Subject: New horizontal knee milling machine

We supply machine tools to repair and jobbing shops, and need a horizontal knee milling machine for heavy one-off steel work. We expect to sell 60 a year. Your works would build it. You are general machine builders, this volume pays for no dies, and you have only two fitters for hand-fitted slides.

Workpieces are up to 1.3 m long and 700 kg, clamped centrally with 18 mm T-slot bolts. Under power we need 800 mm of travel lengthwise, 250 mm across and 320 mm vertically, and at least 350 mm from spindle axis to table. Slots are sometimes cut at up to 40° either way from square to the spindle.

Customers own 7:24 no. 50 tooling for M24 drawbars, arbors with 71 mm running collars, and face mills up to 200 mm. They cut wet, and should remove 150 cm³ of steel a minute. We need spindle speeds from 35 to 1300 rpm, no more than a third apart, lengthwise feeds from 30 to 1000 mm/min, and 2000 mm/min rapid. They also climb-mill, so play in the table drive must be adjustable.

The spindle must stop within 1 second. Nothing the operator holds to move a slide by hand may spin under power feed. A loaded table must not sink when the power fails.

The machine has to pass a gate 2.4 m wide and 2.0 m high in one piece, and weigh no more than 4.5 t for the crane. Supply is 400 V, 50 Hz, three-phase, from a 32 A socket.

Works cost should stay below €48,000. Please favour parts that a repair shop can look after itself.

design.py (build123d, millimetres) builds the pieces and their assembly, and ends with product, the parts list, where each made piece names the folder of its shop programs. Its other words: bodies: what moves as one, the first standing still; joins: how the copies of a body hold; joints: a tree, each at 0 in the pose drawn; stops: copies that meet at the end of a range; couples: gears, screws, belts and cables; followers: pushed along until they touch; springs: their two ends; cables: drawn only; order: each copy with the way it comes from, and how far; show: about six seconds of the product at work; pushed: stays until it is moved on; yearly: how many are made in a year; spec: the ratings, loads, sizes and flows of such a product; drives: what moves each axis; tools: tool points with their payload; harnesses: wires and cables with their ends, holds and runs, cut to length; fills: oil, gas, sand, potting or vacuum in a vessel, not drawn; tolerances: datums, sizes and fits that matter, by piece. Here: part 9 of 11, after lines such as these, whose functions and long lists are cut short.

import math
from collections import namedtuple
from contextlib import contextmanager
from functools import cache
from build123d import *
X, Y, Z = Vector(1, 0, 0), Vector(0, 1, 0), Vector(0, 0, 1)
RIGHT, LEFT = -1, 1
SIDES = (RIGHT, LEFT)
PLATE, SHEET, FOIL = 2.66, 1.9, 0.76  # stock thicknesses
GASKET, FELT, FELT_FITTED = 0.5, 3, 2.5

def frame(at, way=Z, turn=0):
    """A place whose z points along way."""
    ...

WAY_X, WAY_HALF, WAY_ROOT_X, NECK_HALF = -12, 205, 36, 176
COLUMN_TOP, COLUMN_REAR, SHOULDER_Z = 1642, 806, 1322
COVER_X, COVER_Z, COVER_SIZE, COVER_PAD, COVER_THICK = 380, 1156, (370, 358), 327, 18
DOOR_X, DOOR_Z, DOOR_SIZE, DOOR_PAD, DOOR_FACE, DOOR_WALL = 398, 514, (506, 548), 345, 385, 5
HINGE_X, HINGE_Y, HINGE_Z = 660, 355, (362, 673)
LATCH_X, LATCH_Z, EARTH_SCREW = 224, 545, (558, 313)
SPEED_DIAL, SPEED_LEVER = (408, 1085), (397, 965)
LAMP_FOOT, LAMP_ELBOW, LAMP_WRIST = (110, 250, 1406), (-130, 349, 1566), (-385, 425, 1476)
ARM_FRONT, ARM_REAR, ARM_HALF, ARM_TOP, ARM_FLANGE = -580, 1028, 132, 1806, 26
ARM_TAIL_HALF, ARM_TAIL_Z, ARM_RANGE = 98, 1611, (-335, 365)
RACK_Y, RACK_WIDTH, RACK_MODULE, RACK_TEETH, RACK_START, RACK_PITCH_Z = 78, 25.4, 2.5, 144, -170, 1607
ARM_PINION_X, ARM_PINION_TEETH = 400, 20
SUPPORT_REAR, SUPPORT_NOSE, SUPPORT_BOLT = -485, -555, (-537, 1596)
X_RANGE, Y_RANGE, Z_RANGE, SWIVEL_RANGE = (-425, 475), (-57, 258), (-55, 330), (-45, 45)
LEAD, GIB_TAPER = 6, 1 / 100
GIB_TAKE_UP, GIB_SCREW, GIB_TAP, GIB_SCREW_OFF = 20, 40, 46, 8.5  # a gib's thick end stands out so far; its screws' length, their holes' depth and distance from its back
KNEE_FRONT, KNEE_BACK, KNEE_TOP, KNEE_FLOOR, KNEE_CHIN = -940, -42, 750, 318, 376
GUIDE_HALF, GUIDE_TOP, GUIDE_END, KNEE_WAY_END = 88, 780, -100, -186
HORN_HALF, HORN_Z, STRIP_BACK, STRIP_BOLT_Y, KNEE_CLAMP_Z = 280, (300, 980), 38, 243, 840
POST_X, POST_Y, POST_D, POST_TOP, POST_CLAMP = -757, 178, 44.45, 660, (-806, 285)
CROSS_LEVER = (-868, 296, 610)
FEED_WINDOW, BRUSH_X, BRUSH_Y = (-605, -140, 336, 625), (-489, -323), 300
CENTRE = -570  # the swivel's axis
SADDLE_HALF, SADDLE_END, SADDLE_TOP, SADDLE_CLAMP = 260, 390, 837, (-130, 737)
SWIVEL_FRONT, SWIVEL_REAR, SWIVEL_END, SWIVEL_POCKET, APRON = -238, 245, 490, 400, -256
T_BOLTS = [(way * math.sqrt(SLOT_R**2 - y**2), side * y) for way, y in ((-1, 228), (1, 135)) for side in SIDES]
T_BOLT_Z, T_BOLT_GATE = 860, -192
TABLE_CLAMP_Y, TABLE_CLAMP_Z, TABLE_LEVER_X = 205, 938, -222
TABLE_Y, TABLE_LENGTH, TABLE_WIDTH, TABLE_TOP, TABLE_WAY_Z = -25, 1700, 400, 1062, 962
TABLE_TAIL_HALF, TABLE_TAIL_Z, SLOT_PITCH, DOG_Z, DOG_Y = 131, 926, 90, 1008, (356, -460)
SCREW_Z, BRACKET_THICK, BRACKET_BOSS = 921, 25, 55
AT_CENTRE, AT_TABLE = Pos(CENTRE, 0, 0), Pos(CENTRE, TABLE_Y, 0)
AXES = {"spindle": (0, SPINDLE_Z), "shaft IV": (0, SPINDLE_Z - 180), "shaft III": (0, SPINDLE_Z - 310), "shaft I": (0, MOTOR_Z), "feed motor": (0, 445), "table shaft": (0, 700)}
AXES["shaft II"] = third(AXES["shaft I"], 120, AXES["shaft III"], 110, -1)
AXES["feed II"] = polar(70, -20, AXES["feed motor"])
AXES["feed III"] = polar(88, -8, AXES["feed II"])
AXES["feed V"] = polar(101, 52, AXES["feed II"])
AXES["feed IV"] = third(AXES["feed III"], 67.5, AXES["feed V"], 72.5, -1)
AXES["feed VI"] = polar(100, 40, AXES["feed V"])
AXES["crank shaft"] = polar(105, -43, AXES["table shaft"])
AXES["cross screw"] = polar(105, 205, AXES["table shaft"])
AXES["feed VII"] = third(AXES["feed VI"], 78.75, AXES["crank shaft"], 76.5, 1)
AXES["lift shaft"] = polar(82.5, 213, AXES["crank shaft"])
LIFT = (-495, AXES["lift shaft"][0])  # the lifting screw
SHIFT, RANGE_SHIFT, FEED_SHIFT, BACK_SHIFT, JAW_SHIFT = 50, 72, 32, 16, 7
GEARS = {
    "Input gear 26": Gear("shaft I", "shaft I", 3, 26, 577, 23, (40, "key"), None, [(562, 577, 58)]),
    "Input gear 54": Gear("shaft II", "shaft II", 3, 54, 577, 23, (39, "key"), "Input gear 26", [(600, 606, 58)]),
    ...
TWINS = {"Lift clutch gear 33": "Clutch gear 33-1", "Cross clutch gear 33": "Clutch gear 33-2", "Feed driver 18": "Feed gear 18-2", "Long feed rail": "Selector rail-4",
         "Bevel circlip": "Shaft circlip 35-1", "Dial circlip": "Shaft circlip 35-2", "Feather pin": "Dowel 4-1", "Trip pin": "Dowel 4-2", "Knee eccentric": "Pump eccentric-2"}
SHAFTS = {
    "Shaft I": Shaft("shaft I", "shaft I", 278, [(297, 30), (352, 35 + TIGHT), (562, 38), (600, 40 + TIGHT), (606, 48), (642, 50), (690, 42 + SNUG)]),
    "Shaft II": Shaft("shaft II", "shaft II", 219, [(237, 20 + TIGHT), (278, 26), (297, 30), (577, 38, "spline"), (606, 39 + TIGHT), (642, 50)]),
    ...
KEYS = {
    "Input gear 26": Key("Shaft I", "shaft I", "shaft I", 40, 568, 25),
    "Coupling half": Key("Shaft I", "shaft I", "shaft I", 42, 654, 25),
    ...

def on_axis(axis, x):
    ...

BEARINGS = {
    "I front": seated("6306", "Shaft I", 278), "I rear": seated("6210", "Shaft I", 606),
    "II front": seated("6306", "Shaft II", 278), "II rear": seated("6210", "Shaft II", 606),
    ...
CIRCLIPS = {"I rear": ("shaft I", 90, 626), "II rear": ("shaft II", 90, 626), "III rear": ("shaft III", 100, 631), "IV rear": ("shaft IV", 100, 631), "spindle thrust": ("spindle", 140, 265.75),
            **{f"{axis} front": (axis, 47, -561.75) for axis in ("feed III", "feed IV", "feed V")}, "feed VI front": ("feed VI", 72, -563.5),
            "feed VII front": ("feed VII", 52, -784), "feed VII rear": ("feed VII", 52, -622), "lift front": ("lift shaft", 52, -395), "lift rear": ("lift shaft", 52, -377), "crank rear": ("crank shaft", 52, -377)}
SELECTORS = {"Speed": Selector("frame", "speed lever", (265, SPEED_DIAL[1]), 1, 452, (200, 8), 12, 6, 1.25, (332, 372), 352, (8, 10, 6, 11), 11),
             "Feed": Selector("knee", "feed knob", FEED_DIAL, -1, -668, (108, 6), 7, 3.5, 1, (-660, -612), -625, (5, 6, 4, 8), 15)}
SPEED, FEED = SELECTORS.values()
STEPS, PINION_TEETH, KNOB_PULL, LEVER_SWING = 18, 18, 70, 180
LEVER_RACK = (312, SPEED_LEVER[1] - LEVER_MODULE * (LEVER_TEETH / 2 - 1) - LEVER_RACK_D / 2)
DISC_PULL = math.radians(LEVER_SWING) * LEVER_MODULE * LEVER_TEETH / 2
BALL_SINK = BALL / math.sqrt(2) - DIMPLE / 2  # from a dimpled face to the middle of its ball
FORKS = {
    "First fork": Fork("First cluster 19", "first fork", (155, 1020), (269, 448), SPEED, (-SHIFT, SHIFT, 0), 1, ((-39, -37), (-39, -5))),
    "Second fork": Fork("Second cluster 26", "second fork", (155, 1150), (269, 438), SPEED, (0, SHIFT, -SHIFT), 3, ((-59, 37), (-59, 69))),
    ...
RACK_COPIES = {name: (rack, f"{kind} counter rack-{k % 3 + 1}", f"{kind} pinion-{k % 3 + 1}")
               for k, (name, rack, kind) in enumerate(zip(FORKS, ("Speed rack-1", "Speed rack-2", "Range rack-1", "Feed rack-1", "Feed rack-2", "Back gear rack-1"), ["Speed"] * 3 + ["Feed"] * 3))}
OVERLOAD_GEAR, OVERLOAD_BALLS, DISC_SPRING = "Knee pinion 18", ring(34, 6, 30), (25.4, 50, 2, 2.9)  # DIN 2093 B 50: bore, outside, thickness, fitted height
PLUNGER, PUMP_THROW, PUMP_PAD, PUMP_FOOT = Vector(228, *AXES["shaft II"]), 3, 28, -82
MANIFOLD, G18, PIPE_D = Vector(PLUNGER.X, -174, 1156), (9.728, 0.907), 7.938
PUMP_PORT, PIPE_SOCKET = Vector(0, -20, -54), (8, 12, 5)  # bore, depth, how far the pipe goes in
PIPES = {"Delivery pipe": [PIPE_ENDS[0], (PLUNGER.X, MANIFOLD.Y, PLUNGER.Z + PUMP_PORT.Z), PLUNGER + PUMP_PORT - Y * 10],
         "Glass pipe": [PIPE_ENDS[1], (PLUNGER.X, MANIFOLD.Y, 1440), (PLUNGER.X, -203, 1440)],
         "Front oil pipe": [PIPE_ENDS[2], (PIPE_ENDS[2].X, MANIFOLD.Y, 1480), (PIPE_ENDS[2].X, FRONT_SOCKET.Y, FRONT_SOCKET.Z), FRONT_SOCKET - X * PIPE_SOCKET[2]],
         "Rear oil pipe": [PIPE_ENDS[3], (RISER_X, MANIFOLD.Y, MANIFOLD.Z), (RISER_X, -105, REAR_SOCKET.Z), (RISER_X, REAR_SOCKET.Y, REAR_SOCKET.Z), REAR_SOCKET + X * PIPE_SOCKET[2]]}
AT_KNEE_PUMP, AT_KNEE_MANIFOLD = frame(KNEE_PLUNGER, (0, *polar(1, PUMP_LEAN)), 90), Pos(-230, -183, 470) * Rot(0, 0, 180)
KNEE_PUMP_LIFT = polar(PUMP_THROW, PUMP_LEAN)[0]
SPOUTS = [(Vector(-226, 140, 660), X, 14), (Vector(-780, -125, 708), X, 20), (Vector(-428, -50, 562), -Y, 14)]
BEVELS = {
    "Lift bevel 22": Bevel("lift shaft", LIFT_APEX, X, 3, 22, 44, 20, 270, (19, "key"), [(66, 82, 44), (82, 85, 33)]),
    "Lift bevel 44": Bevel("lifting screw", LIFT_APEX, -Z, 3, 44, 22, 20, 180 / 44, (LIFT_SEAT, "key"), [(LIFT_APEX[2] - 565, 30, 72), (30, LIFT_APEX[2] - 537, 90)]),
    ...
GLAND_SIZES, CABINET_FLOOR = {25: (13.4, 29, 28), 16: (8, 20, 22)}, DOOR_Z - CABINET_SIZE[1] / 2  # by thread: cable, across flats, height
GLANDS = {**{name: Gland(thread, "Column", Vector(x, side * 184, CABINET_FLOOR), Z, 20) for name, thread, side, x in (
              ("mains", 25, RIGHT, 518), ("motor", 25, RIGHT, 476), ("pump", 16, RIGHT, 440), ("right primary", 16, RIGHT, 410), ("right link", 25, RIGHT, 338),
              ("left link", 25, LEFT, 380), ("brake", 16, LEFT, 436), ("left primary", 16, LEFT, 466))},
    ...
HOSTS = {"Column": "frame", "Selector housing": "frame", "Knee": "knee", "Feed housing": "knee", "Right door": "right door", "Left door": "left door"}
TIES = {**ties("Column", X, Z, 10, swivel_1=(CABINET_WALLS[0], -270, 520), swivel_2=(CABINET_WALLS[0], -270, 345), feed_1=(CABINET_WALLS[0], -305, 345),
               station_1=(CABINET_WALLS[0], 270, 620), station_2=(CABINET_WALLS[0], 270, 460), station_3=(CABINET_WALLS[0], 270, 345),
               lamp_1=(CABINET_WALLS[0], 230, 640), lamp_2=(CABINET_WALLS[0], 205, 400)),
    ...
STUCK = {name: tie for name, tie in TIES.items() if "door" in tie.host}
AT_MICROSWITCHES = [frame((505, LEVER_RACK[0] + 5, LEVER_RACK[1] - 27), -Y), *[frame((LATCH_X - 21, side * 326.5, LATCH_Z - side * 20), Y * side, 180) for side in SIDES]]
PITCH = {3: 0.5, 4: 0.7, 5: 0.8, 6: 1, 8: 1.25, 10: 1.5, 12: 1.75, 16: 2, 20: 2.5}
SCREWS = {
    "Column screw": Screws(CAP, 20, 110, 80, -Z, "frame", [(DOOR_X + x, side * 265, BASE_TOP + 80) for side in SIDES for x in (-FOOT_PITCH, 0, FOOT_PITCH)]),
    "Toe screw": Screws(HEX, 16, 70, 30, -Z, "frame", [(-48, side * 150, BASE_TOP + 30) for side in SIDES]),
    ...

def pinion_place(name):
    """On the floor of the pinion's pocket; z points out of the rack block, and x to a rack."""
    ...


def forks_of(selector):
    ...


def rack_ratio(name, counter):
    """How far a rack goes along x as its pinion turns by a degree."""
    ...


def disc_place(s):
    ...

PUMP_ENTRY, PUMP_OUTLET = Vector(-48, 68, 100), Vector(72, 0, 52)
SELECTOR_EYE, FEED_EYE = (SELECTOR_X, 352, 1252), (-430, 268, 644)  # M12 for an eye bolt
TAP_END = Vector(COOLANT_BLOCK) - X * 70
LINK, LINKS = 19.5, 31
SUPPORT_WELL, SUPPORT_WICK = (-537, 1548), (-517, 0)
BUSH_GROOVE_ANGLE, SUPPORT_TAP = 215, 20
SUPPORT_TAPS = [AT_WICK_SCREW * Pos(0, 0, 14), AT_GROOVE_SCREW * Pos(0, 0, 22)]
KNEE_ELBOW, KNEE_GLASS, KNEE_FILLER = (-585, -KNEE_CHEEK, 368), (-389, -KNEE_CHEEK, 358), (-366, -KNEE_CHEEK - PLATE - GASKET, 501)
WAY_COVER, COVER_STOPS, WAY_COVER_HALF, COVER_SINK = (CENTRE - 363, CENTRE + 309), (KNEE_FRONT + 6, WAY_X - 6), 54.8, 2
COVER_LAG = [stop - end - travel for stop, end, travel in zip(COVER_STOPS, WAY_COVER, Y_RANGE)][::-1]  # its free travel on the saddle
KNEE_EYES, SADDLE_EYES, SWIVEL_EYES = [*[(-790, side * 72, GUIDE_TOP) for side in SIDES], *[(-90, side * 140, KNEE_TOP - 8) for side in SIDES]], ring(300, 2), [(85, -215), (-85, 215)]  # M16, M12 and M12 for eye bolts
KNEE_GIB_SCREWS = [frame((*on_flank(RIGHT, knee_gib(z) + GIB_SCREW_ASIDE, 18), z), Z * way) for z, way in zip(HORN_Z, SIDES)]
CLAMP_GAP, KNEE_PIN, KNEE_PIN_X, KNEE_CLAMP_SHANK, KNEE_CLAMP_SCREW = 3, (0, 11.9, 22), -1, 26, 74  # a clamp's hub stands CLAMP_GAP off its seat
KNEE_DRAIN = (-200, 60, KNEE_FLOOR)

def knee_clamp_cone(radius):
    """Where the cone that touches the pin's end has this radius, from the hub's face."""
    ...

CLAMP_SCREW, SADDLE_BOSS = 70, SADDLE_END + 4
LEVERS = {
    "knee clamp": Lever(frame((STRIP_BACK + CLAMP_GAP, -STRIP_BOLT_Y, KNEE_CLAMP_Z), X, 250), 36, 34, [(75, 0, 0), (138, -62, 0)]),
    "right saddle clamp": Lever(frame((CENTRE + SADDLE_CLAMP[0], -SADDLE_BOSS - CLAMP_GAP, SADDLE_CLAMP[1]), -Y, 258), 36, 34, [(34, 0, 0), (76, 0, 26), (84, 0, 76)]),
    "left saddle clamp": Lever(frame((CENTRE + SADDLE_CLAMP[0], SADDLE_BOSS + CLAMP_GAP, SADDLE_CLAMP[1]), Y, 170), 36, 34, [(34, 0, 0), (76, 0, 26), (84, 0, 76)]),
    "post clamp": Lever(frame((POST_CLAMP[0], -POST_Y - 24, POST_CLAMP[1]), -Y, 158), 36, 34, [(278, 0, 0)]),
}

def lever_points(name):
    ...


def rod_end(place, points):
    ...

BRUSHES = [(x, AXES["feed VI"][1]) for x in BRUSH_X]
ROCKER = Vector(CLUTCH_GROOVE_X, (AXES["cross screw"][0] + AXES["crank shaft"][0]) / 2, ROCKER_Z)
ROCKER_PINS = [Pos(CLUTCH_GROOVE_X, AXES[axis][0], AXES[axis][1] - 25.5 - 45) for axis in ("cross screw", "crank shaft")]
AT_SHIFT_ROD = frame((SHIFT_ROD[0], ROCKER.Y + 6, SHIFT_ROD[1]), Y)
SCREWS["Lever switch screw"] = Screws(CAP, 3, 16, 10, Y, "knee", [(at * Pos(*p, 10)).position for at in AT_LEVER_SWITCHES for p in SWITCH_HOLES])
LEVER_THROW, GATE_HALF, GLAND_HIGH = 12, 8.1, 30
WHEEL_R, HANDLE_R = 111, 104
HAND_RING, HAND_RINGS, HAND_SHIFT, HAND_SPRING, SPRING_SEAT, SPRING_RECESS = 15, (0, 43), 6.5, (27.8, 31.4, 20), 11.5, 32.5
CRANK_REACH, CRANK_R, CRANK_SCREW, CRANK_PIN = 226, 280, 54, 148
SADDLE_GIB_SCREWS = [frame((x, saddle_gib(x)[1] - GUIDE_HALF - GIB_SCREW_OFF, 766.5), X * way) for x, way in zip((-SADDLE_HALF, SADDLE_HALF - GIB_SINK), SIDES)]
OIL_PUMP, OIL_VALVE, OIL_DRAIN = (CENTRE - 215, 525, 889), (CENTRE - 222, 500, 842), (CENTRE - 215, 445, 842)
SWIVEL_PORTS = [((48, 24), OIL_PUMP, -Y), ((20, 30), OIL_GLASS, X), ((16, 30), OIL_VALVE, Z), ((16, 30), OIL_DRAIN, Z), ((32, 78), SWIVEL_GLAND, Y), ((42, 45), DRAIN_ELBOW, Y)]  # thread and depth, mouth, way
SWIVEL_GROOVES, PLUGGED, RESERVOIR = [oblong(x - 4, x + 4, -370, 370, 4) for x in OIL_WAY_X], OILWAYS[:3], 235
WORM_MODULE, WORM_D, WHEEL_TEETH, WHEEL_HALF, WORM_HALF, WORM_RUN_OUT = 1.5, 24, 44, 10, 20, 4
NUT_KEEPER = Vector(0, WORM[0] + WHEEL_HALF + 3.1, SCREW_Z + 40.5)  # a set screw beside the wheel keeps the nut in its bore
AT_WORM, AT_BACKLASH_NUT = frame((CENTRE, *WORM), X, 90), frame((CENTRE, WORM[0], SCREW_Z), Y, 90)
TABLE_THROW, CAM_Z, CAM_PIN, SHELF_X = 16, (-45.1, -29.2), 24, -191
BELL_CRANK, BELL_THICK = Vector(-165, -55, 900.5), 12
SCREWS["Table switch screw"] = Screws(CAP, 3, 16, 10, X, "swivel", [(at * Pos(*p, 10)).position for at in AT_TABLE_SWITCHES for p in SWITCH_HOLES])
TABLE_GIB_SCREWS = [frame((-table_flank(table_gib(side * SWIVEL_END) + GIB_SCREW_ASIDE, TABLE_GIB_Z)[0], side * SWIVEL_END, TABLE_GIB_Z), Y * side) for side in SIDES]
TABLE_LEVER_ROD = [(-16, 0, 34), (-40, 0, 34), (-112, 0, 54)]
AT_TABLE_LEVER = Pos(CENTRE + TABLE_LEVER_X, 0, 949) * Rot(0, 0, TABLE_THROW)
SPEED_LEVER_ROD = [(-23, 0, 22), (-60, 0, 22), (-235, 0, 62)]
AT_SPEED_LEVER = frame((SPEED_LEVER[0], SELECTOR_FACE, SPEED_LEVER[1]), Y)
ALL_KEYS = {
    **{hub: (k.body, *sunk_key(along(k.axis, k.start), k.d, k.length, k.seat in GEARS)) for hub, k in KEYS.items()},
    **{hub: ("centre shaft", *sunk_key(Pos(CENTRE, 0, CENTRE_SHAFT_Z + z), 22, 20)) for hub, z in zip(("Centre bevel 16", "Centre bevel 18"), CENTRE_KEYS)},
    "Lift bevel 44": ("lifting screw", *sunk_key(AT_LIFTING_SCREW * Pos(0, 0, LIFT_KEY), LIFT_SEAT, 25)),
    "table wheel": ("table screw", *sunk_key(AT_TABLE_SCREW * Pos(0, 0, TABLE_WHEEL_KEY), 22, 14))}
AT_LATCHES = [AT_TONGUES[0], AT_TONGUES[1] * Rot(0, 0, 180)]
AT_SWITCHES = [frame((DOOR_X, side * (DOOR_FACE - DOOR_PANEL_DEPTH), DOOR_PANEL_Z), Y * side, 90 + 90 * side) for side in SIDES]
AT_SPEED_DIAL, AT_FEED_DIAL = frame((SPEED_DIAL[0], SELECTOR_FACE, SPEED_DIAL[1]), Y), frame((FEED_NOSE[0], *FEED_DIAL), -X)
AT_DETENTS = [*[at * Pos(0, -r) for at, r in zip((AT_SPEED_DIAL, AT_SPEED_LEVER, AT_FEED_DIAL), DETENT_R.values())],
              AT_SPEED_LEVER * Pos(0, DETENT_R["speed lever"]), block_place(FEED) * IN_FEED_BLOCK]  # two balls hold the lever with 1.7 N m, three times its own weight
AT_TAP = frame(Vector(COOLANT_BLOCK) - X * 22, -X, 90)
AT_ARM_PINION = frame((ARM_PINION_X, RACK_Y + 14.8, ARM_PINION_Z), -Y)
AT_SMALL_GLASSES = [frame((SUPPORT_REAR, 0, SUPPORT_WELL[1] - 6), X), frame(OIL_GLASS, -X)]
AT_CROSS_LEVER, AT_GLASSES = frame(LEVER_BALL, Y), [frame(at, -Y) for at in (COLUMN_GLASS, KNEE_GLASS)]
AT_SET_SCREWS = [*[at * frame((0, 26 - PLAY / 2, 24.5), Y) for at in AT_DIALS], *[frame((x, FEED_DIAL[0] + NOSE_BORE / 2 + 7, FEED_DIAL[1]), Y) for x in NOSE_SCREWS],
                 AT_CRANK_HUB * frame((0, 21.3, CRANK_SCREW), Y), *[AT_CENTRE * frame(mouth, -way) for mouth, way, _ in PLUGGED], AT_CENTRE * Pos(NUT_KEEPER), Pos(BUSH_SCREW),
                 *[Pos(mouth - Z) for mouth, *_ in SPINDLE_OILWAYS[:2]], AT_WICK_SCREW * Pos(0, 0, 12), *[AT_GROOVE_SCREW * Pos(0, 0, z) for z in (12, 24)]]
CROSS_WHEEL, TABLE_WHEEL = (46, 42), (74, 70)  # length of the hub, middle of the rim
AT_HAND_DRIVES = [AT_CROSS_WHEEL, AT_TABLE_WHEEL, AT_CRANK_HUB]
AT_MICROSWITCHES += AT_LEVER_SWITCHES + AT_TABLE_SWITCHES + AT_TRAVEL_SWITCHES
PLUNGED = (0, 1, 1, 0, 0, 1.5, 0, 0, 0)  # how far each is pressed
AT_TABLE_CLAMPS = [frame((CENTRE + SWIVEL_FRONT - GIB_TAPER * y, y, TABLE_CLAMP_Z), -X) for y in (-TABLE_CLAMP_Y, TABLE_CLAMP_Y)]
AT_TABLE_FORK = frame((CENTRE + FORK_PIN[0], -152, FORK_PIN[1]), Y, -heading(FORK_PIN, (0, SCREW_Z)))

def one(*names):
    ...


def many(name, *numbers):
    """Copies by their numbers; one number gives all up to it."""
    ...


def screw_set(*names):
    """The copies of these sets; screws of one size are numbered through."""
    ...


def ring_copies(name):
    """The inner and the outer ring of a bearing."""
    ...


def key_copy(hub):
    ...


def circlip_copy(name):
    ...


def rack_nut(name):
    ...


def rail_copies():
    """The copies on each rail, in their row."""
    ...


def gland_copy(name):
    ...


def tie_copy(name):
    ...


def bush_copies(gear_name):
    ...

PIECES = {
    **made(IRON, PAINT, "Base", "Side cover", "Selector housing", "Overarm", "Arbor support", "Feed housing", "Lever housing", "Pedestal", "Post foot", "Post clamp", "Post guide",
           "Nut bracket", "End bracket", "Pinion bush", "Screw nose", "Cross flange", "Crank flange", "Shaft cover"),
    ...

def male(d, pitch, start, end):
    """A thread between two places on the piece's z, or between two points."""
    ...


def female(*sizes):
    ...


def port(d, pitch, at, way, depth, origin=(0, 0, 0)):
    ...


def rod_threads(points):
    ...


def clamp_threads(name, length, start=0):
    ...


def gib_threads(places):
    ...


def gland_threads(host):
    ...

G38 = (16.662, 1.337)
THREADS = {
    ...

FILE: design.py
    "Side cover": [female(30, 1.5, GASKET, COVER_THICK)],
    "Selector housing": [port(12, 1.75, SELECTOR_EYE, -Z, 19), *gland_threads("Selector housing")],
    "Feed housing": [port(12, 1.75, FEED_EYE, -Z, 19), *gland_threads("Feed housing"), *[port(10, 1.5, (x, BRUSH_Y, z), Y, 10) for x, z in BRUSHES], *[port(6, 1, at.position, -Y, 7) for at in AT_SET_SCREWS[3:5]]],
    "Arbor support": [port(20, 1.5, AT_SMALL_GLASSES[0].position, -X, 12), *[port(16, 1.5, (SUPPORT_WELL[0], side * (ARM_HALF - 3), SUPPORT_WELL[1]), -Y * side, 14) for side in SIDES],
                      *[port(6, 1, at.position, -at.z_axis.direction, SUPPORT_TAP) for at in SUPPORT_TAPS]],
    **{f"{name} door": [port(5, PITCH[5], (EARTH_SCREW[0], side * DOOR_FACE, EARTH_SCREW[1]), -Y * side, DOOR_WALL, origin), *[port(8, 1.25, (DOOR_X + DOOR_SIZE[0] / 2, side * HINGE_Y, z + 17), -X, 13, origin) for z in HINGE_Z]]
       for name, side in (("Right", RIGHT), ("Left", LEFT)) for origin in [(DOOR_X, side * DOOR_PAD, DOOR_Z)]},
    "Plunger pump": [port(*G18, PUMP_PORT, Y, 9)],
    "Pipe fitting": [male(*G18, 0, -7)],
    "Clutch brush": [male(10, 1.5, 0, -10)],
    **{f"Cable gland M{thread}": [male(thread, 1.5, 0, -10)] for thread in GLAND_SIZES},
    "Coolant pump": [port(*G38, PUMP_OUTLET, -Z, 15)],
    "Speed lever hub": [port(12, 1.75, SPEED_LEVER_ROD[0], X, 18)],
    "Table lever post": [port(12, 1.75, TABLE_LEVER_ROD[0], X, 18)],
    "Feed stem": [male(12, 1.75, 126.2, 144)],
    "Feed knob": [female(12, 1.75, 0, 22)],
    "Speed lever rod": rod_threads(SPEED_LEVER_ROD),
    "Table lever rod": rod_threads(TABLE_LEVER_ROD),
    "Knee clamp rod": rod_threads(lever_points("knee clamp")),
    "Saddle clamp rod": rod_threads(lever_points("right saddle clamp")),
    "Post lever rod": rod_threads(lever_points("post clamp")),
    "Clamp screw": clamp_threads("right saddle clamp", CLAMP_SCREW),
    "Knee clamp screw": clamp_threads("knee clamp", KNEE_CLAMP_SCREW, knee_clamp_cone(8)[1] - 6),
    "Post clamp": [port(16, 2, (POST_CLAMP[0] - POST_X, 1.5, POST_CLAMP[1] - KNEE_CHIN), Y, 22.5)],
    "Ball knob": [female(10, 1.5, 0, 20)],
    "Handle": [male(10, 1.5, 0, -14)],
    "Cross lever": [male(10, 1.5, 176, 190)],
    "Lever gland": [male(48, 1.5, 4, 12)],
    "Lever housing": [port(48, 1.5, CROSS_LEVER, -Y, 12)],
    "Filler cap": [male(27, 1.5, 0, -16)],
    "Gib screw": [male(10, 1.5, 0, -GIB_SCREW)],
    "Knee": [port(16, 2, (WAY_X, -STRIP_BOLT_Y, KNEE_CLAMP_Z), -X, 30), port(30, 1.5, KNEE_GLASS, Y, 20), port(32, 1.5, KNEE_ELBOW, Y, 18), port(27, 1.5, Vector(KNEE_FILLER) + Y * (PLATE + GASKET), Y, 20),
             *gland_threads("Knee"), *[port(*G18, mouth, -way, 10) for mouth, way, _ in SPOUTS], *[port(16, 2, p, -Z, 28) for p in KNEE_EYES], port(16, 1.5, KNEE_DRAIN, Z, 18)],
    "Crank hub": [port(6, 1, (0, 27, CRANK_SCREW), -Y, 16)],
    "Crank arm": [port(10, 1.5, (0, CRANK_R, CRANK_REACH + 8), -Z, 16)],
    **{f"{name} dial": [port(6, 1, (0, 30, 24.5), -Y, 16)] for name in ("Screw", "Lift")},
    **{f"{name} handwheel": [port(10, 1.5, (0, HANDLE_R, rim + 14), -Z, 16)] for name, (_, rim) in (("Cross", CROSS_WHEEL), ("Table", TABLE_WHEEL))},
    "Right knee strip": gib_threads(KNEE_GIB_SCREWS),
    "Saddle": [*[port(16, 2, (SADDLE_CLAMP[0], side * SADDLE_BOSS, SADDLE_CLAMP[1]), -Y * side, CLAMP_SCREW + 4) for side in SIDES], *gib_threads(SADDLE_GIB_SCREWS),
               *[port(12, 1.75, (*p, SADDLE_TOP), -Z, 21) for p in SADDLE_EYES]],
    "Swivel": [*[port(d, 1.5, Vector(mouth) - X * CENTRE, way, 16) for (d, _), mouth, way in SWIVEL_PORTS],
               *[port(12, 1.75, (*p, TABLE_TAIL_Z - 1), -Z, 21) for p in SWIVEL_EYES], *[port(6, 1, mouth, way, 12) for mouth, way, _ in PLUGGED], port(6, 1, NUT_KEEPER + Z * 1.5, -Z, 6.5),
               *[port(16, 2, (SWIVEL_FRONT if x < 0 else SWIVEL_REAR, y, T_BOLT_Z), X if x < 0 else -X, 36) for x, y in T_BOLTS],
               *[port(12, 1.75, (SWIVEL_FRONT, side * TABLE_CLAMP_Y, TABLE_CLAMP_Z), X, 43) for side in SIDES],
               *gib_threads(TABLE_GIB_SCREWS)],
    **{f"{name} swivel screw": [male(16, 2, reach - 30, reach + CLAMP_GAP)] for name, reach in (("Front", T_BOLTS[0][0] - SWIVEL_FRONT), ("Rear", SWIVEL_REAR - T_BOLTS[2][0]))},
    "Table clamp screw": [male(12, 1.75, -34, 6), male(12, 1.75, 36, 52)],
    "Table clamp lever": [female(12, 1.75, 0, 18)],
    **{name: [male(22, 1.5, 0, -20)] for name in ("Button barrel", "Stop barrel")},
    "Button nut": [female(22, 1.5, 0, 6)],
    "Cam switch": [male(40, 1.5, 0, -14)],
    "Cam switch nut": [female(40, 1.5, 0, 6)],
    "Hinge eye": [male(8, 1.25, (8, 0, 17), (22, 0, 17))],
    "Latch lever": [female(4, 0.7, -54.6, -44)],
    **{name: [male(32, 1.5, 0, -12)] for name in ("Conduit elbow", "Conduit gland")},
    "Drain elbow": [male(42, 1.5, 0, -12)],
    **{name: [male(*G38, 0, -9)] for name in ("Hose tail", "Hose stem")},
    "Coolant tap": [male(*G38, 0, -9), female(*G38, 38, 48)],
    "Oil pump": [male(48, 1.5, 0, -16)],
    "Oil valve": [male(16, 1.5, 0, -14)],
    "T-nut": [female(8, 1.25, -6, -22)],
}

# What presses each switch; what each detent's ball catches, and the body in which it lies
PRESSED = {"jog switch": ["Disc yoke-1"], "right door switch": ["Latch tongue-1"], "left door switch": ["Latch tongue-2"], "forward switch": ["Cross lever-1"], "backward switch": ["Cross lever-1"],
           "left feed switch": ["Dowel 12-15"], "right feed switch": ["Dowel 12-15"], "knee limit switch": many("Travel cam", 2), "saddle limit switch": many("Travel cam", 3, 4)}
HAND_DRIVES = {"cross wheel": ("cross screw", "knee"), "table wheel": ("table screw", "table"), "crank": ("crank shaft", "knee")}  # its shaft, and what carries that
CAUGHT = {"speed dial": ("Speed dial-1", "frame"), "speed lever": ("Speed lever hub-1", "frame"), "feed dial": ("Feed dial-1", "knee"), "lower lever": ("Speed lever hub-1", "frame"), "feed knob": ("Feed stem-1", "knee")}
CAGED = many("Detent ball", len(CAUGHT) + len(OVERLOAD_BALLS))[len(CAUGHT):]

# What moves as one, beside the gears, shafts, keys, bearings and screws whose tables name their bodies
CARRIED = {
    "frame": [],
    "knee": [*one("Knee", "Right knee strip", "Left knee strip", "Knee gib", "Dowel 40", "Motor hood", "Hood plate", "Wiring plate", "Filler plate", "Filler cap",
                  "Feed motor housing", "Feed housing", "Short feed rail", "Long feed rail", "Lever housing", "Lever gland", "Knee clamp pin", "Cross flange", "Crank flange", "Shaft cover", "Post clamp", "Post guide"),
             *many("Gib screw", 2), *many("Ball oiler", 4), "Plug M16-5", "Spring pin-7", *many("Knee wiper", 2), "Name plate-2", "Conduit elbow-3", "Large sight glass-2", "Large pane-2", *many("Microswitch", 4, 5), "Dowel 12-11", "Shift spring-1", *many("Small bore plug", 2, 3, 4),
             *one("Feed gasket", "Nose cover", "Feed rack block", "Circlip 72"), *many("Circlip 47", 3), *many("Circlip 52", 5), *many("Set screw", 4, 5), *many("Feed pinion screw", 3), *many("Clutch brush", 2), *many("Detent spring", 3, 5),
             *one("Wiring gasket", "Filler gasket", "Terminal strip"), *many("Knee felt", 2), *many("Shaft seal", 3), *many("Microswitch", 8, 9), "Plunger pump-2", "Oil manifold-2", *many("Pipe fitting", *range(6, 14))],
    "knee plunger": ["Pump plunger-2"],
    "backlash worm": one("Backlash worm"),
    "backlash nut": one("Backlash nut"),
    "saddle": [*one("Saddle", "Left keeper", "Saddle gib", "Nut bracket", "Cross nut", "Centre bush"), *many("Right keeper", 2), *many("Gib screw", 3, 4),
               *many("Middle wiper", 2), *many("Left wiper", 2), *many("Right wiper", 2), *many("Saddle clamp pin", 2), *many("Saddle felt", 2), "Upright wiper-1", *many("Travel cam", 3, 4), *many("Dowel 12", 18, 19, 20, 21), *many("Ball oiler", 5, 6, 7)],
    "way cover": one("Way cover"),
    "swivel": [*one("Swivel", "Table gib", "Fork pin", "Switch plate", "Button plate", "Chart plate", "Conduit gland", "Drain elbow", "Oil pump", "Oil valve", "Bevel bush"), *many("Gib screw", 5, 6), *many("T-bolt", 4),
               *many("Front swivel screw", 2), *many("Rear swivel screw", 2), *one("Table nut", "Worm flange"), *many("Set screw", 7, 8, 9, 10), *many("Button barrel", 4, 5, 6), *many("Button nut", 5, 6, 7, 8),
               "Stop barrel-2", "Emergency stop-2", "Start button-2", "Stop button-2", "Rapid button-2", "Plug M16-3", "Small sight glass-2", "Small pane-2", *many("Microswitch", 6, 7), "Dowel 12-14", "Shift spring-2"],
    "table": [*one("Table", "Screw dome", "Screw nose"), *many("End bracket", 2), *many("Dowel 12", 7, 8, 9, 10), *many("Trip dog", 2), *many("T-nut", 2)],
    "spindle": [*one("Spindle", "Spindle nut"), *many("Drive key", 2)],
    "shaft I": [*one("Main motor shaft", "Brake rotor"), *many("Coupling half", 2), *many("Dowel 12", 6), *many("Coupling bush", 6)],
    "overarm": one("Overarm", "Overarm rack"),
    "overarm pinion": one("Overarm pinion"),
    "support": [*one("Arbor support", "Support stud", "Support bush", "Support nut", "Small sight glass", "Small pane", "Wick"), *many("Set screw", 14, 15, 16), *many("Plug M16", 2), *many("Washer M16", 7, 8), *many("Nut M16", 7, 8)],
    "feed motor": one("Feed motor shaft"),
    "feed V": one("Idler circlip"),
    "feed VII": [*one("Ball cage", "Pressure ring", "Overload nut"), *CAGED, *many("Disc spring", 4)],
    "shaft II": one("Pump eccentric"),
    "feed III": one("Knee eccentric"),
    "pump plunger": one("Pump plunger"),
    "feed VI": one("Rapid clutch", "Feed clutch", "Clutch spacer"),
    "wide gear": ["Clutch cup-2"],
    "rapid gear": one("Clutch cup", "Rapid clutch plates"),
    "cross screw": one("Screw dial", "Set screw", "Wheel cap", "Hand clutch", "Hand spring"),
    "cross wheel": [*one("Cross handwheel", "Handle"), "Hand clutch-2"],
    "shift rod": one("Shift rod", "Shift cam"),
    "rocker": ["Rocker-1", *many("Dowel 12", 12, 13)],
    "cross clutch": ["Jaw clutch-1"],
    "lift clutch": ["Jaw clutch-2"],
    "crank shaft": ["Lift dial-1", "Set screw-2", "Hand clutch-5", "Hand spring-3"],
    "crank": [*one("Crank hub", "Crank arm"), "Handle-3", "Hand clutch-6", "Set screw-6", "Spring pin-6"],
    "lifting screw": ["Lifting screw-1", "Lock nut M30-3"],
    "sliding bevel": one("Bevel circlip"),
    "centre shaft": one("Centre shaft"),
    "table clutch": one("Table clutch"),
    "table fork": one("Table fork"),
    "table screw": ["Table screw-1", "Screw dial-2", *many("Lock nut M30", 2), "Set screw-3", "Wheel cap-2", "Hand clutch-3", "Hand spring-2"],
    "table wheel": ["Table handwheel-1", "Handle-2", "Hand clutch-4"],
    "bell crank": one("Bell crank"),
    **{f"{name} door": [f"{name.title()} door-1", *many("Hinge eye", 2 * k + 3, 2 * k + 4), *[f"{part}-{k}" for part in ("Latch case", "Cam switch", "Cam switch nut")], f"Stop nut M5-{k + 3}", f"Name plate-{k + 2}"] for k, name in ((1, "right"), (2, "left"))},
    **{f"{name} latch": [f"{part}-{k}" for part in ("Latch lever", "Latch tongue")] for k, name in ((1, "right"), (2, "left"))},
    "main switch": ["Cam switch knob-1"],
    "reversing switch": ["Cam switch knob-2"],
    "knee clamp": one("Knee clamp screw", "Knee clamp rod", "Ball knob"),
    "right saddle clamp": ["Clamp screw-1", "Saddle clamp rod-1", "Ball knob-2"],
    "left saddle clamp": ["Clamp screw-2", "Saddle clamp rod-2", "Ball knob-3"],
    "post clamp": ["Clamp screw-3", "Post lever rod-1", "Ball knob-4"],
    "right table clamp": one("Table clamp screw", "Table clamp lever"),
    "left table clamp": ["Table clamp screw-2", "Table clamp lever-2"],
    "speed dial": one("Speed dial", "Spring pin"),
    "selector shaft": [*one("Selector shaft", "Selector circlip"), "Selector bevel-2", "Spring pin-2"],
    "speed disc": one("Speed disc"),
    "speed lever": [*one("Speed lever hub", "Speed lever rod", "Lever pinion"), "Selector circlip-2", "Ball knob-5"],
    "disc yoke": [*one("Disc yoke", "Lever rack"), "Spring pin-4"],
    "feed dial": one("Feed dial", "Dial circlip", "Feather pin"),
    "feed knob": [*one("Feed knob", "Feed stem", "Feed disc"), "Spring pin-3"],
    **{f.body: [RACK_COPIES[name][0], rack_nut(name)] for name, f in FORKS.items()},
    **{f"{f.body} {part}": [RACK_COPIES[name][k]] for name, f in FORKS.items() for k, part in ((1, "counter"), (2, "pinion"))},
    **{f"{name} detent": [f"Detent ball-{k + 1}"] for k, name in enumerate(CAUGHT)},
    **{name: [f"Switch plunger-{k + 1}"] for k, name in enumerate(PRESSED)},
    "table lever": ["Table lever post-1", "Table lever rod-1", "Ball knob-6", "Table cam-1", "Spring pin-5", "Dowel 12-15", *one("Trip pin")],
    "cross lever": ["Cross lever-1", "Ball knob-7"],
    "oil pump": one("Oil pump crank"),
    "coolant tap": one("Coolant tap handle"),
    "nozzle": [*many("Hose link", LINKS), "Nozzle-1"],
    "lamp": one("Lamp arm", "Lamp glass"),
}


def all_bodies():
    bodies = {name: list(copies) for name, copies in CARRIED.items()}
    listed = [*[(part.body, *one(name)) for table in (SHAFTS, GEARS, BEVELS, FORKS) for name, part in table.items()],
              *[(g.body, bush) for name, g in GEARS.items() for bush in bush_copies(name)],
              *[(key[0], key_copy(hub)) for hub, key in ALL_KEYS.items()],
              *[pair for name, b in BEARINGS.items() for pair in zip((b.turns, b.stands), ring_copies(name))],
              *[(HOSTS[part.host], copy(name)) for table, copy in ((GLANDS, gland_copy), (TIES, tie_copy)) for name, part in table.items()],
              *[(s.body, copy) for name, s in SCREWS.items() for copy in screw_set(name)]]
    for body, copy in listed:
        bodies.setdefault(body, []).append(copy)
    return bodies

def joint(kind, moves, on, at, axis, travel=None, name=None, **more):
    return {"name": name or moves, "type": kind, "on": on, "moves": moves, "at": list(Vector(at)), "axis": list(Vector(axis)), **({"range": list(travel)} if travel else {}), **more}


def on_place(kind, moves, on, place, travel=None, **more):
    return joint(kind, moves, on, place.position, place.z_axis.direction, travel, **more)


def rotor(moves, on, x, axis=None):
    return joint("hinge", moves, on, on_axis(axis or moves, x), X)


def shift_joints(name):
    """A fork, the gears that it slides, its pinion and its counter rack; they move once the disc is drawn off."""
    f = FORKS[name]
    g, s, low, high = GEARS[f.shifts], f.selector, min(f.stands), max(f.stands)
    return [joint("slide", f.body, s.on, (sum(f.boss) / 2, *f.rail), X, (low, high), after={s.opener: DRAWN_OFF[s.opener]}),
            joint("slide", g.body, g.axis, on_axis(g.axis, g.groove[0]), X, (low, high)),
            on_place("hinge", f"{f.body} pinion", s.on, pinion_place(name) * Pos(0, 0, s.axle[1] / 2)),
            joint("slide", f"{f.body} counter", s.on, Vector(s.pinion, *s.centre) + Vector(0, *f.racks[1]), X, (-high, -low))]


DRAWN_OFF = {"speed lever": LEVER_SWING, "feed knob": KNOB_PULL}
ASIDE = {"lamp": 70, "nozzle": 45, "overarm": ARM_RANGE[0]}  # lamp, nozzle and arbor support hang lower than the table's highest place
JOINTS = [
    joint("slide", "knee", "frame", (WAY_X, 0, 640), Z, Z_RANGE, "z axis", after=ASIDE),
    joint("slide", "saddle", "knee", (CENTRE, 0, KNEE_TOP), X, Y_RANGE, "y axis"),
    joint("slide", "way cover", "saddle", (CENTRE, 0, GUIDE_TOP - COVER_SINK), X, COVER_LAG, after={"y axis": 100}),
    joint("hinge", "swivel", "saddle", (CENTRE, 0, SADDLE_TOP), Z, SWIVEL_RANGE, after={"y axis": Y_RANGE[0]}, holds_by=["T-bolt-1", "Saddle-1"]),
    joint("slide", "table", "swivel", (CENTRE, 0, TABLE_WAY_Z), Y, X_RANGE, "x axis"),
    joint("slide", "overarm", "frame", (340, 0, COLUMN_TOP), X, ARM_RANGE, comes_out=True, holds_by=["Clamp pad-1", "Overarm-1"]),
    joint("slide", "support", "overarm", (SUPPORT_BOLT[0], 0, COLUMN_TOP), X, (0, RACK_START - SUPPORT_REAR), comes_out=True, holds_by=["Arbor support-1", "Overarm-1"]),
    on_place("hinge", "overarm pinion", "frame", AT_ARM_PINION),
    *[rotor(name, "frame", 450) for name in ("spindle", "shaft I", "shaft II", "shaft III", "shaft IV")],
    *[rotor(name, "knee", x) for name, x in (("feed motor", -750), ("feed II", -585), ("feed III", -480), ("feed IV", -360), ("feed V", -360), ("feed VI", -360), ("feed VII", -700),
                                             ("table shaft", -520), ("cross screw", -860), ("crank shaft", -650), ("lift shaft", -385))],
    *[rotor(name, "knee", x, axis) for name, x, axis in (("back gear", -220, "feed IV"), ("rapid idler", -572, "feed V"), ("rapid gear", -555, "feed VI"), ("wide gear", -225, "feed VI"),
                                                         ("lift gear", -813, "crank shaft"), ("cross gear", -813, "cross screw"))],
    rotor("sliding bevel", "saddle", CENTRE + 72, "table shaft"),
    joint("hinge", "lifting screw", "knee", (*LIFT, 600), Z),
    joint("hinge", "centre shaft", "saddle", (CENTRE, 0, 815), Z),
    joint("hinge", "table bevel", "swivel", (CENTRE, -80, SCREW_Z), Y),
    joint("hinge", "table screw", "table", (CENTRE, TABLE_Y, SCREW_Z), Y),
    *[link for name in FORKS for link in shift_joints(name)],
    *[joint("slide", name, on, on_axis(on, -853), X, (-JAW_SHIFT, JAW_SHIFT)) for name, on in (("cross clutch", "cross screw"), ("lift clutch", "crank shaft"))],
    joint("slide", "table clutch", "table bevel", (CENTRE, -120, SCREW_Z), Y, (-JAW_SHIFT - 3, 0)),
    on_place("slide", "table fork", "swivel", AT_TABLE_FORK, (-JAW_SHIFT - 3, 0)),
    *[joint("hinge", f"{name} door", "frame", (HINGE_X, side * HINGE_Y, DOOR_Z), -Z * side, (0, 160), after={f"{name} latch": 90}, holds_by="hand") for name, side in (("right", RIGHT), ("left", LEFT))],
    *[on_place("hinge", f"{name} latch", f"{name} door", AT_LATCHES[k], (0, 90), holds_by=[f"Latch lever-{k + 1}", f"Latch case-{k + 1}"]) for k, name in enumerate(("right", "left"))],
    *[on_place("hinge", name, door, AT_SWITCHES[k], (0, 90), holds_by=[f"Cam switch knob-{k + 1}", f"Cam switch-{k + 1}"]) for k, (name, door) in enumerate((("main switch", "right door"), ("reversing switch", "left door")))],
    *[on_place("screw", name, on, LEVERS[name].place, (0, 30), pitch=2) for name, on in zip(LEVERS, ("knee", "saddle", "saddle", "knee"))],
    *[on_place("screw", f"{name} table clamp", "swivel", at, (0, 60), pitch=1.75) for name, at in zip(("right", "left"), AT_TABLE_CLAMPS)],
    joint("hinge", "speed lever", "frame", AT_SPEED_LEVER.position, -Y, (0, LEVER_SWING), holds_by=["Detent ball-2", "Speed lever hub-1"]),
    on_place("hinge", "speed dial", "frame", AT_SPEED_DIAL, after={"speed lever": LEVER_SWING}, holds_by=one("Detent ball", "Speed dial")),
    joint("hinge", "selector shaft", "frame", (SPEED.face, *SPEED.centre), X),
    on_place("slide", "speed disc", "selector shaft", disc_place(SPEED), (0, DISC_PULL)),
    joint("slide", "disc yoke", "frame", (SPEED_LEVER[0], *LEVER_RACK), X, (0, DISC_PULL)),
    on_place("hinge", "feed dial", "knee", AT_FEED_DIAL, after={"feed knob": KNOB_PULL}, holds_by=["Detent ball-3", "Feed dial-1"]),
    on_place("slide", "feed knob", "feed dial", AT_FEED_DIAL, (0, KNOB_PULL), holds_by=["Detent ball-5", "Feed stem-1"]),
    *[on_place("slide", f"{name} detent", on, at * Pos(0, 0, -BALL_SINK), (-1.5, 0)) for (name, (_, on)), at in zip(CAUGHT.items(), AT_DETENTS)],
    *[on_place("slide", name, on, at * frame((0, 6, 5), Y), (plunged - 2, plunged)) for name, at, plunged, on in zip(PRESSED, AT_MICROSWITCHES, PLUNGED, ["frame"] * 3 + ["knee"] * 2 + ["swivel"] * 2 + ["knee"] * 2)],
    joint("slide", "pump plunger", "frame", PLUNGER - Z * 60, Z, (-PUMP_THROW - 0.5, PUMP_THROW + 0.5)),
    on_place("slide", "knee plunger", "knee", AT_KNEE_PUMP * Pos(0, 0, -60), [way * (PUMP_THROW + 0.5) - KNEE_PUMP_LIFT for way in SIDES]),
    on_place("hinge", "backlash worm", "swivel", AT_WORM, holds_by=one("Worm flange", "Backlash worm")),
    on_place("hinge", "backlash nut", "swivel", AT_BACKLASH_NUT),
    on_place("hinge", "table lever", "swivel", AT_TABLE_LEVER, (-2 * TABLE_THROW, 0), holds_by=one("Bell crank", "Table cam")),
    on_place("hinge", "bell crank", "swivel", AT_CENTRE * Pos(BELL_CRANK + Z * 6), (-6, 0)),
    on_place("slide", "shift rod", "knee", AT_SHIFT_ROD * Pos(0, 0, 44), (-2.9, 2.9)),
    joint("hinge", "rocker", "knee", ROCKER + Z * 10, Z, (-5, 5)),
    *[{**on_place("turn-slide", name, on, at * Pos(0, 0, 36), holds_by="hand"), "range": {"slide": [-HAND_SHIFT, 0], "turn": [0, 360]}} for (name, (_, on)), at in zip(HAND_DRIVES.items(), AT_HAND_DRIVES)],
    on_place("ball", "cross lever", "knee", AT_CROSS_LEVER, (-LEVER_THROW, LEVER_THROW), holds_by=["Lever gland-1", "Cross lever-1"]),
    on_place("hinge", "oil pump", "swivel", frame(OIL_PUMP, Y), holds_by="hand"),
    on_place("hinge", "coolant tap", "frame", AT_TAP * frame((0, 0, 22), Y), (0, 90), holds_by=one("Coolant tap handle", "Coolant tap")),
    joint("hinge", "nozzle", "frame", TAP_END - X * 14, -X, (0, ASIDE["nozzle"]), holds_by=one("Hose link", "Hose stem")),  # every link is a ball joint
    joint("hinge", "lamp", "frame", Vector(LAMP_FOOT) + Z * 14, -Z, (0, 120), holds_by=one("Lamp arm", "Lamp foot")),
]


def couple(follows, drive, ratio, *between, **more):
    return {"follows": follows, "drive": drive, "ratio": ratio, "between": one(*between), **more}


def spur(follows, drive, wheel, driver):
    return couple(follows, drive, -GEARS[driver].teeth / GEARS[wheel].teeth, wheel, driver)


def mitre(wheel, driver):
    a, b = BEVELS[wheel], BEVELS[driver]
    return couple(a.body, b.body, -sum(a.way) * sum(b.way) * b.teeth / a.teeth, wheel, driver)


COUPLES = [
    spur("shaft IV", "spindle", "Range cluster 81", "Spindle gear 39"),
    spur("shaft III", "shaft IV", "Fixed gear 18", "Second cluster 47"),
    spur("shaft II", "shaft III", "First cluster 22", "Fixed gear 33"),
    spur("shaft I", "shaft II", "Input gear 26", "Input gear 54"),
    *[couple("table screw", "x axis", 360 / LEAD, "Table screw", nut) for nut in ("Table nut", "Backlash nut")],
    couple("backlash nut", "backlash worm", 1 / WHEEL_TEETH, "Backlash nut", "Backlash worm"),
    couple("table bevel", "table screw", 1, "Table clutch", "Table screw"),
    mitre("Centre bevel 18", "Table bevel 18"),
    mitre("Sliding bevel 18", "Centre bevel 16"),
    couple("table shaft", "sliding bevel", 1, "Table shaft", "Sliding bevel 18"),
    spur("cross gear", "table shaft", "Cross clutch gear 33", "Table gear 37"),
    spur("lift gear", "table shaft", "Lift clutch gear 33", "Table gear 37"),
    spur("feed VII", "lift gear", "Knee pinion 18", "Lift clutch gear 33"),
    spur("feed VI", "feed VII", "Output gear 28", "Output gear 35"),
    {"follows": "wide gear", "drive": "feed VI", "ratio": 1, "between": ["Clutch cup-2", "Feed clutch-1"]},
    spur("feed V", "wide gear", "Sliding gear 40", "Wide gear 40"),
    spur("back gear", "feed V", "Back gear 45", "Clutch pinion 13"),
    spur("feed IV", "feed V", "Feed driver 18", "Feed cluster 40"),
    spur("feed III", "feed IV", "Feed cluster 36", "Feed gear 18"),
    spur("feed II", "feed III", "Reduction gear 24", "Reduction gear 64"),
    spur("feed motor", "feed II", "Feed pinion 26", "Reduction gear 44"),
    spur("rapid idler", "feed II", "Rapid idler 57", "Reduction gear 44"),
    spur("rapid gear", "rapid idler", "Rapid gear 43", "Rapid idler 57"),
    couple("cross screw", "y axis", 360 / LEAD, "Cross screw", "Cross nut", left=True),
    couple("lifting screw", "z axis", -360 / LEAD, "Lifting screw", "Lift nut", left=True),
    mitre("Lift bevel 22", "Lift bevel 44"),
    spur("crank shaft", "lift shaft", "Lift gear 22", "Lift gear 33"),
    couple("overarm pinion", "overarm", -360 / (math.pi * RACK_MODULE * ARM_PINION_TEETH), "Overarm pinion", "Overarm rack"),
    *[couple(GEARS[f.shifts].body, f.body, 1, f.shifts, name) for name, f in FORKS.items()],
    couple("table clutch", "table fork", 1, "Table clutch", "Table fork"),
    *[{"follows": name, "drive": "rocker", "ratio": math.radians(ROCKER.Y - at.position.Y), "between": [f"Jaw clutch-{k}", f"Dowel 12-{k + 11}"]} for k, name, at in zip((1, 2), ("cross clutch", "lift clutch"), ROCKER_PINS)],
    *[{"follows": f"{f.body} pinion", "drive": f.body, "ratio": 1 / rack_ratio(name, 0), "between": [RACK_COPIES[name][2], RACK_COPIES[name][0]]} for name, f in FORKS.items()],
    *[{"follows": f"{f.body} counter", "drive": f"{f.body} pinion", "ratio": rack_ratio(name, 1), "between": list(RACK_COPIES[name][1:])} for name, f in FORKS.items()],
    couple("disc yoke", "speed lever", DISC_PULL / LEVER_SWING, "Lever rack", "Lever pinion"),
    couple("speed disc", "disc yoke", 1, "Speed disc", "Disc yoke"),
    {"follows": "selector shaft", "drive": "speed dial", "ratio": 1, "between": many("Selector bevel", 2, 1)},
]

NOZZLE_CHAIN = CARRIED["nozzle"]
# Caps, flanges and the lever housing go on with liquid gasket; screws in turning pieces, and those whose holes open into oil, with thread locker
JOINS = [
    *[[link, before, "snap"] for before, link in zip(NOZZLE_CHAIN, NOZZLE_CHAIN[1:])],
    *[[*one(hub, key.seat), "press"] for hub, key in KEYS.items() if hub not in HAND_DRIVES],
    *[[key_copy(hub), key.seat + "-1", "press"] for hub, key in KEYS.items()],
    *[[ring_copies(name)[0], b.shaft + "-1", "press"] for name, b in BEARINGS.items()],
    *[[ring_copies(name)[1], b.housing if "-" in b.housing else b.housing + "-1", "press"] for name, b in BEARINGS.items()],  # transition fits, tapped home against a shoulder or circlip
    *[[bush, *one(name), "press"] for name in GEARS for bush in bush_copies(name)],
    *[[circlip_copy(name), BEARINGS[name].housing + "-1", "snap"] for name in CIRCLIPS],
    *[[part, "Column-1", "press"] for part in (*many("Input seal", 2), *many("End cap", 2))],
    *[[dowel, "Base-1", "press"] for dowel in many("Dowel 12", 16, 17)],
    *[[dowel, "Saddle-1", "press"] for dowel in many("Dowel 12", 18, 19, 20, 21)], ["Spring pin-7", "Lever housing-1", "press"],
    *[[*pair, "press"] for pair in zip(many("Ball oiler", 7), one("Knee", "Knee", "Right knee strip", "Left knee strip", "Nut bracket", "Saddle", "Saddle"))],
    *[[plug, "Knee-1", "press"] for plug in many("Small bore plug", 2, 3, 4)],
    *[[*pair, "press"] for pair in zip(many("Spring pin", 6), (*many("Selector bevel", 2), *one("Feed disc", "Disc yoke", "Table cam", "Crank arm")))],
    *[[*pair, "press"] for pair in [*zip(many("Dowel 12", *range(11, 16)), one("Knee", "Rocker", "Rocker", "Swivel", "Table cam")), *zip(many("Hand clutch", 2, 4, 6), one("Cross handwheel", "Table handwheel", "Crank hub"))]],
    *[[pipe, fitting, "crimp"] for pipe, fitting in zip(one("Delivery pipe", *PIPES), many("Pipe fitting", 5))],  # the fitting's nut squeezes an olive on the pipe
    *[[stop, f"DIN rail-{k + 1}", "clamp"] for k, row in enumerate(rail_copies()) for stop in (row[0], row[-1])],
    *[[*pair, "clamp"] for pair in zip(many("Duct lid", 8), many("Duct", 8))],  # the lids clip over the ducts' fingers
    *[[tie_copy(name), *one(tie.host), "glue"] for name, tie in STUCK.items()],
    *[[*pair, "press"] for pair in zip(many("Shaft seal", 3), one("Cross flange", "Crank flange", "Feed motor housing"))],
    *[[gasket, "Column-1", "glue"] for gasket in many("Door gasket", 2)],
    *[[*one(a, b), "snap"] for a, b in (("Idler circlip", "Feed shaft V"), ("Bevel circlip", "Sliding bevel 18"), ("Selector circlip", "Selector shaft"), ("Dial circlip", "Feed dial"))],
    *[[*one(a, b), "press"] for a, b in (
        ("Second cluster 37", "Second cluster 26"), ("Range cluster 81", "Range cluster 15"), ("Feed cluster 27", "Feed cluster 18"), ("Feed cluster 34", "Feed cluster 37"), ("Feed pinion 26", "Feed motor shaft"),
        ("Centre bevel 16", "Centre shaft"), ("Centre bevel 18", "Centre shaft"), ("Lift bevel 44", "Lifting screw"),
        ("Large bore plug", "Column"), ("Small bore plug", "Column"), ("Feather pin", "Feed dial"), ("Nose seal", "Spindle cap"), ("Tail seal", "Rear cap"), ("Dowel 40", "Knee"),
        ("Feed stud", "Feed housing"), ("Short feed rail", "Feed housing"), ("Long feed rail", "Feed housing"), ("Crank arm", "Crank hub"), ("Centre bush", "Saddle"), ("Bevel bush", "Swivel"), ("Shift cam", "Shift rod"), ("Fork pin", "Swivel"),
        ("Trip pin", "Table lever post"))],
    ["Clutch cup-1", "Rapid gear 43-1", "press"], ["Clutch cup-2", "Wide gear 40-1", "press"],
    *[[rail, "Selector housing-1", "press"] for rail in many("Selector rail", 3)],
    ["Coupling half-2", "Main motor shaft-1", "press"], *[[pin, f"Coupling half-{k // 3 + 1}", "press"] for k, pin in enumerate(many("Dowel 12", 6))],
    *[[*pair, "press"] for pair in [*zip(many("Coupling bush", 6), many("Dowel 12", 6)), *zip(many("Post", 2), many("Post foot", 2))]],
    *[[dowel, "Table-1", "press"] for dowel in many("Dowel 12", 7, 8, 9, 10)],
    *[[*pair, "glue"] for pair in zip(many("Name plate", 5), one("Side cover", "Filler plate", "Right door", "Left door", "Base"))],
    ["Selector circlip-2", "Speed lever hub-1", "snap"],
    ["Strainer-1", "Base-1", "rests"],
]


# ---------------------------------------------------------------- order of assembly
def put(what, *moves, **more):
    """One step; the moves lead from its place outward. A piece's name stands for its first copy."""
    copies = [name + "-1" if name in PIECES else TWINS.get(name, name) for name in ([what] if isinstance(what, str) else what)]
    return {"put": copies, **({"path": [list(Vector(move)) for move in moves]} if moves else {}), **more}


def flat(steps):
    return [step for entry in steps for step in (entry if isinstance(entry, list) else [entry])]


def unit(name, steps, *moves, **more):
    """Built aside, then put in as a whole."""
    return [{"group": name, "steps": flat(steps)}, put("@" + name, *moves, **more)]


def fasten(*names):
    return [put(screw_set(name), -SCREWS[name].way * (SCREWS[name].length + 1)) for name in names]


def fasten_within(name, onward):
    """Screws that have no straight way in; onward gives the moves for a screw's place, once it is clear of its hole."""
    s = SCREWS[name]
    return [put(copy, -s.way * (s.length + 1), *onward(Vector(p))) for copy, p in zip(screw_set(name), s.places)]


def outward(p, travel=300):
    return Y * math.copysign(travel, p.Y)


PAST_GUIDE = (Z * 45, X * 20, Y * 130)  # out of the clutch room, round the shift rod's outer guide
TO_CRANK_BORE = [way * (there - here) for way, there, here in zip((Y, Z), AXES["crank shaft"], AXES["cross screw"])]


def round_motor(p):
    """Down round the feed motor."""
    return ([outward(p, 5) + Z * 5, outward(p, 24) - Z * 37, outward(p, 9) - Z * 44] if p.Z > AXES["feed motor"][1] else [outward(p, 5) - Z * 5]) + [-Z * 200]


def out(place, travel):
    return place.z_axis.direction * travel


def singly(copies, places, travel):
    return [put(copy, out(place, travel)) for copy, place in zip(copies, places)]


def key_in(hub, *onward):
    return put(key_copy(hub), ALL_KEYS[hub][2].x_axis.direction * 12, *onward)


def bearing_in(name, *moves):
    return put(ring_copies(name), *moves)


def bushed(name):
    """A gear, and its bushes if it has any."""
    return [put(name), *[put(bush, way * 40) for bush, way in zip(bush_copies(name), (-X, X))]]


def cluster(name, rims, *moves):
    """Rims keyed and pressed on a toothed sleeve."""
    return unit(name, [bushed(KEYS[rims[0]].seat), *[key_in(rim) for rim in rims if rim in KEYS], *[put(rim, X * 200) for rim in rims]], *moves)


def apart(axis, mate, travel=14):
    """The move that takes a gear out of mesh."""
    return (Vector(0, *AXES[axis]) - Vector(0, *AXES[mate])).normalized() * travel


def lever_in(rod, knob, place, points):
    return [put(rod, place.x_axis.direction * math.copysign(16, points[0][0])), put(f"Ball knob-{knob}", out(rod_end(place, points), 16))]


def hand_drive(k, name, hub, *more):
    way = out(AT_HAND_DRIVES[k - 1], 90)
    return [key_in(name), put(f"Hand clutch-{2 * k - 1}", way), put(f"Hand spring-{k}", way), *unit(name, [put(hub), put(f"Hand clutch-{2 * k}", -way), *more], way)]


def switches_in(numbers, *moves):
    return [put([f"Microswitch-{k}", f"Switch plunger-{k}"], *moves) for k in numbers]


def glands_in(*names, onward=()):
    return [put(gland_copy(name), GLANDS[name].way * 12, *onward) for name in names]


def ties_in(*kinds, onward=()):
    """The mounts whose names begin so, and their screws."""
    return [put(copy, out(tie.place, 10), *onward) for name, tie in TIES.items() if name.startswith(kinds) for copy in (tie_copy(name), *screw_set(*[name + " tie screw"] * (name not in STUCK)))]


def station(k, way):
    """The four buttons of a control station, and their nuts."""
    pairs = [*zip(many("Button barrel", 3 * k - 2, 3 * k - 1, 3 * k), ("Start button", "Stop button")[::3 - 2 * k] + ("Rapid button",)), (f"Stop barrel-{k}", "Emergency stop")]
    return [*[put([barrel, f"{cap}-{k}"], way * 60) for barrel, cap in pairs], put(many("Button nut", *range(4 * k - 3, 4 * k + 1)), -way * 50)]


def rack_block(name):
    """A selector's block with its racks and pinions."""
    s = SELECTORS[name]
    return [put(f"{name} rack block"), *[step for k, fork_name in enumerate(forks_of(s)) for step in (
        put(RACK_COPIES[fork_name][:2], -X * s.way * 230), put(RACK_COPIES[fork_name][2], out(pinion_place(fork_name), 60)), put(f"{name} pinion screw-{k + 1}", out(pinion_place(fork_name), 70)))]]
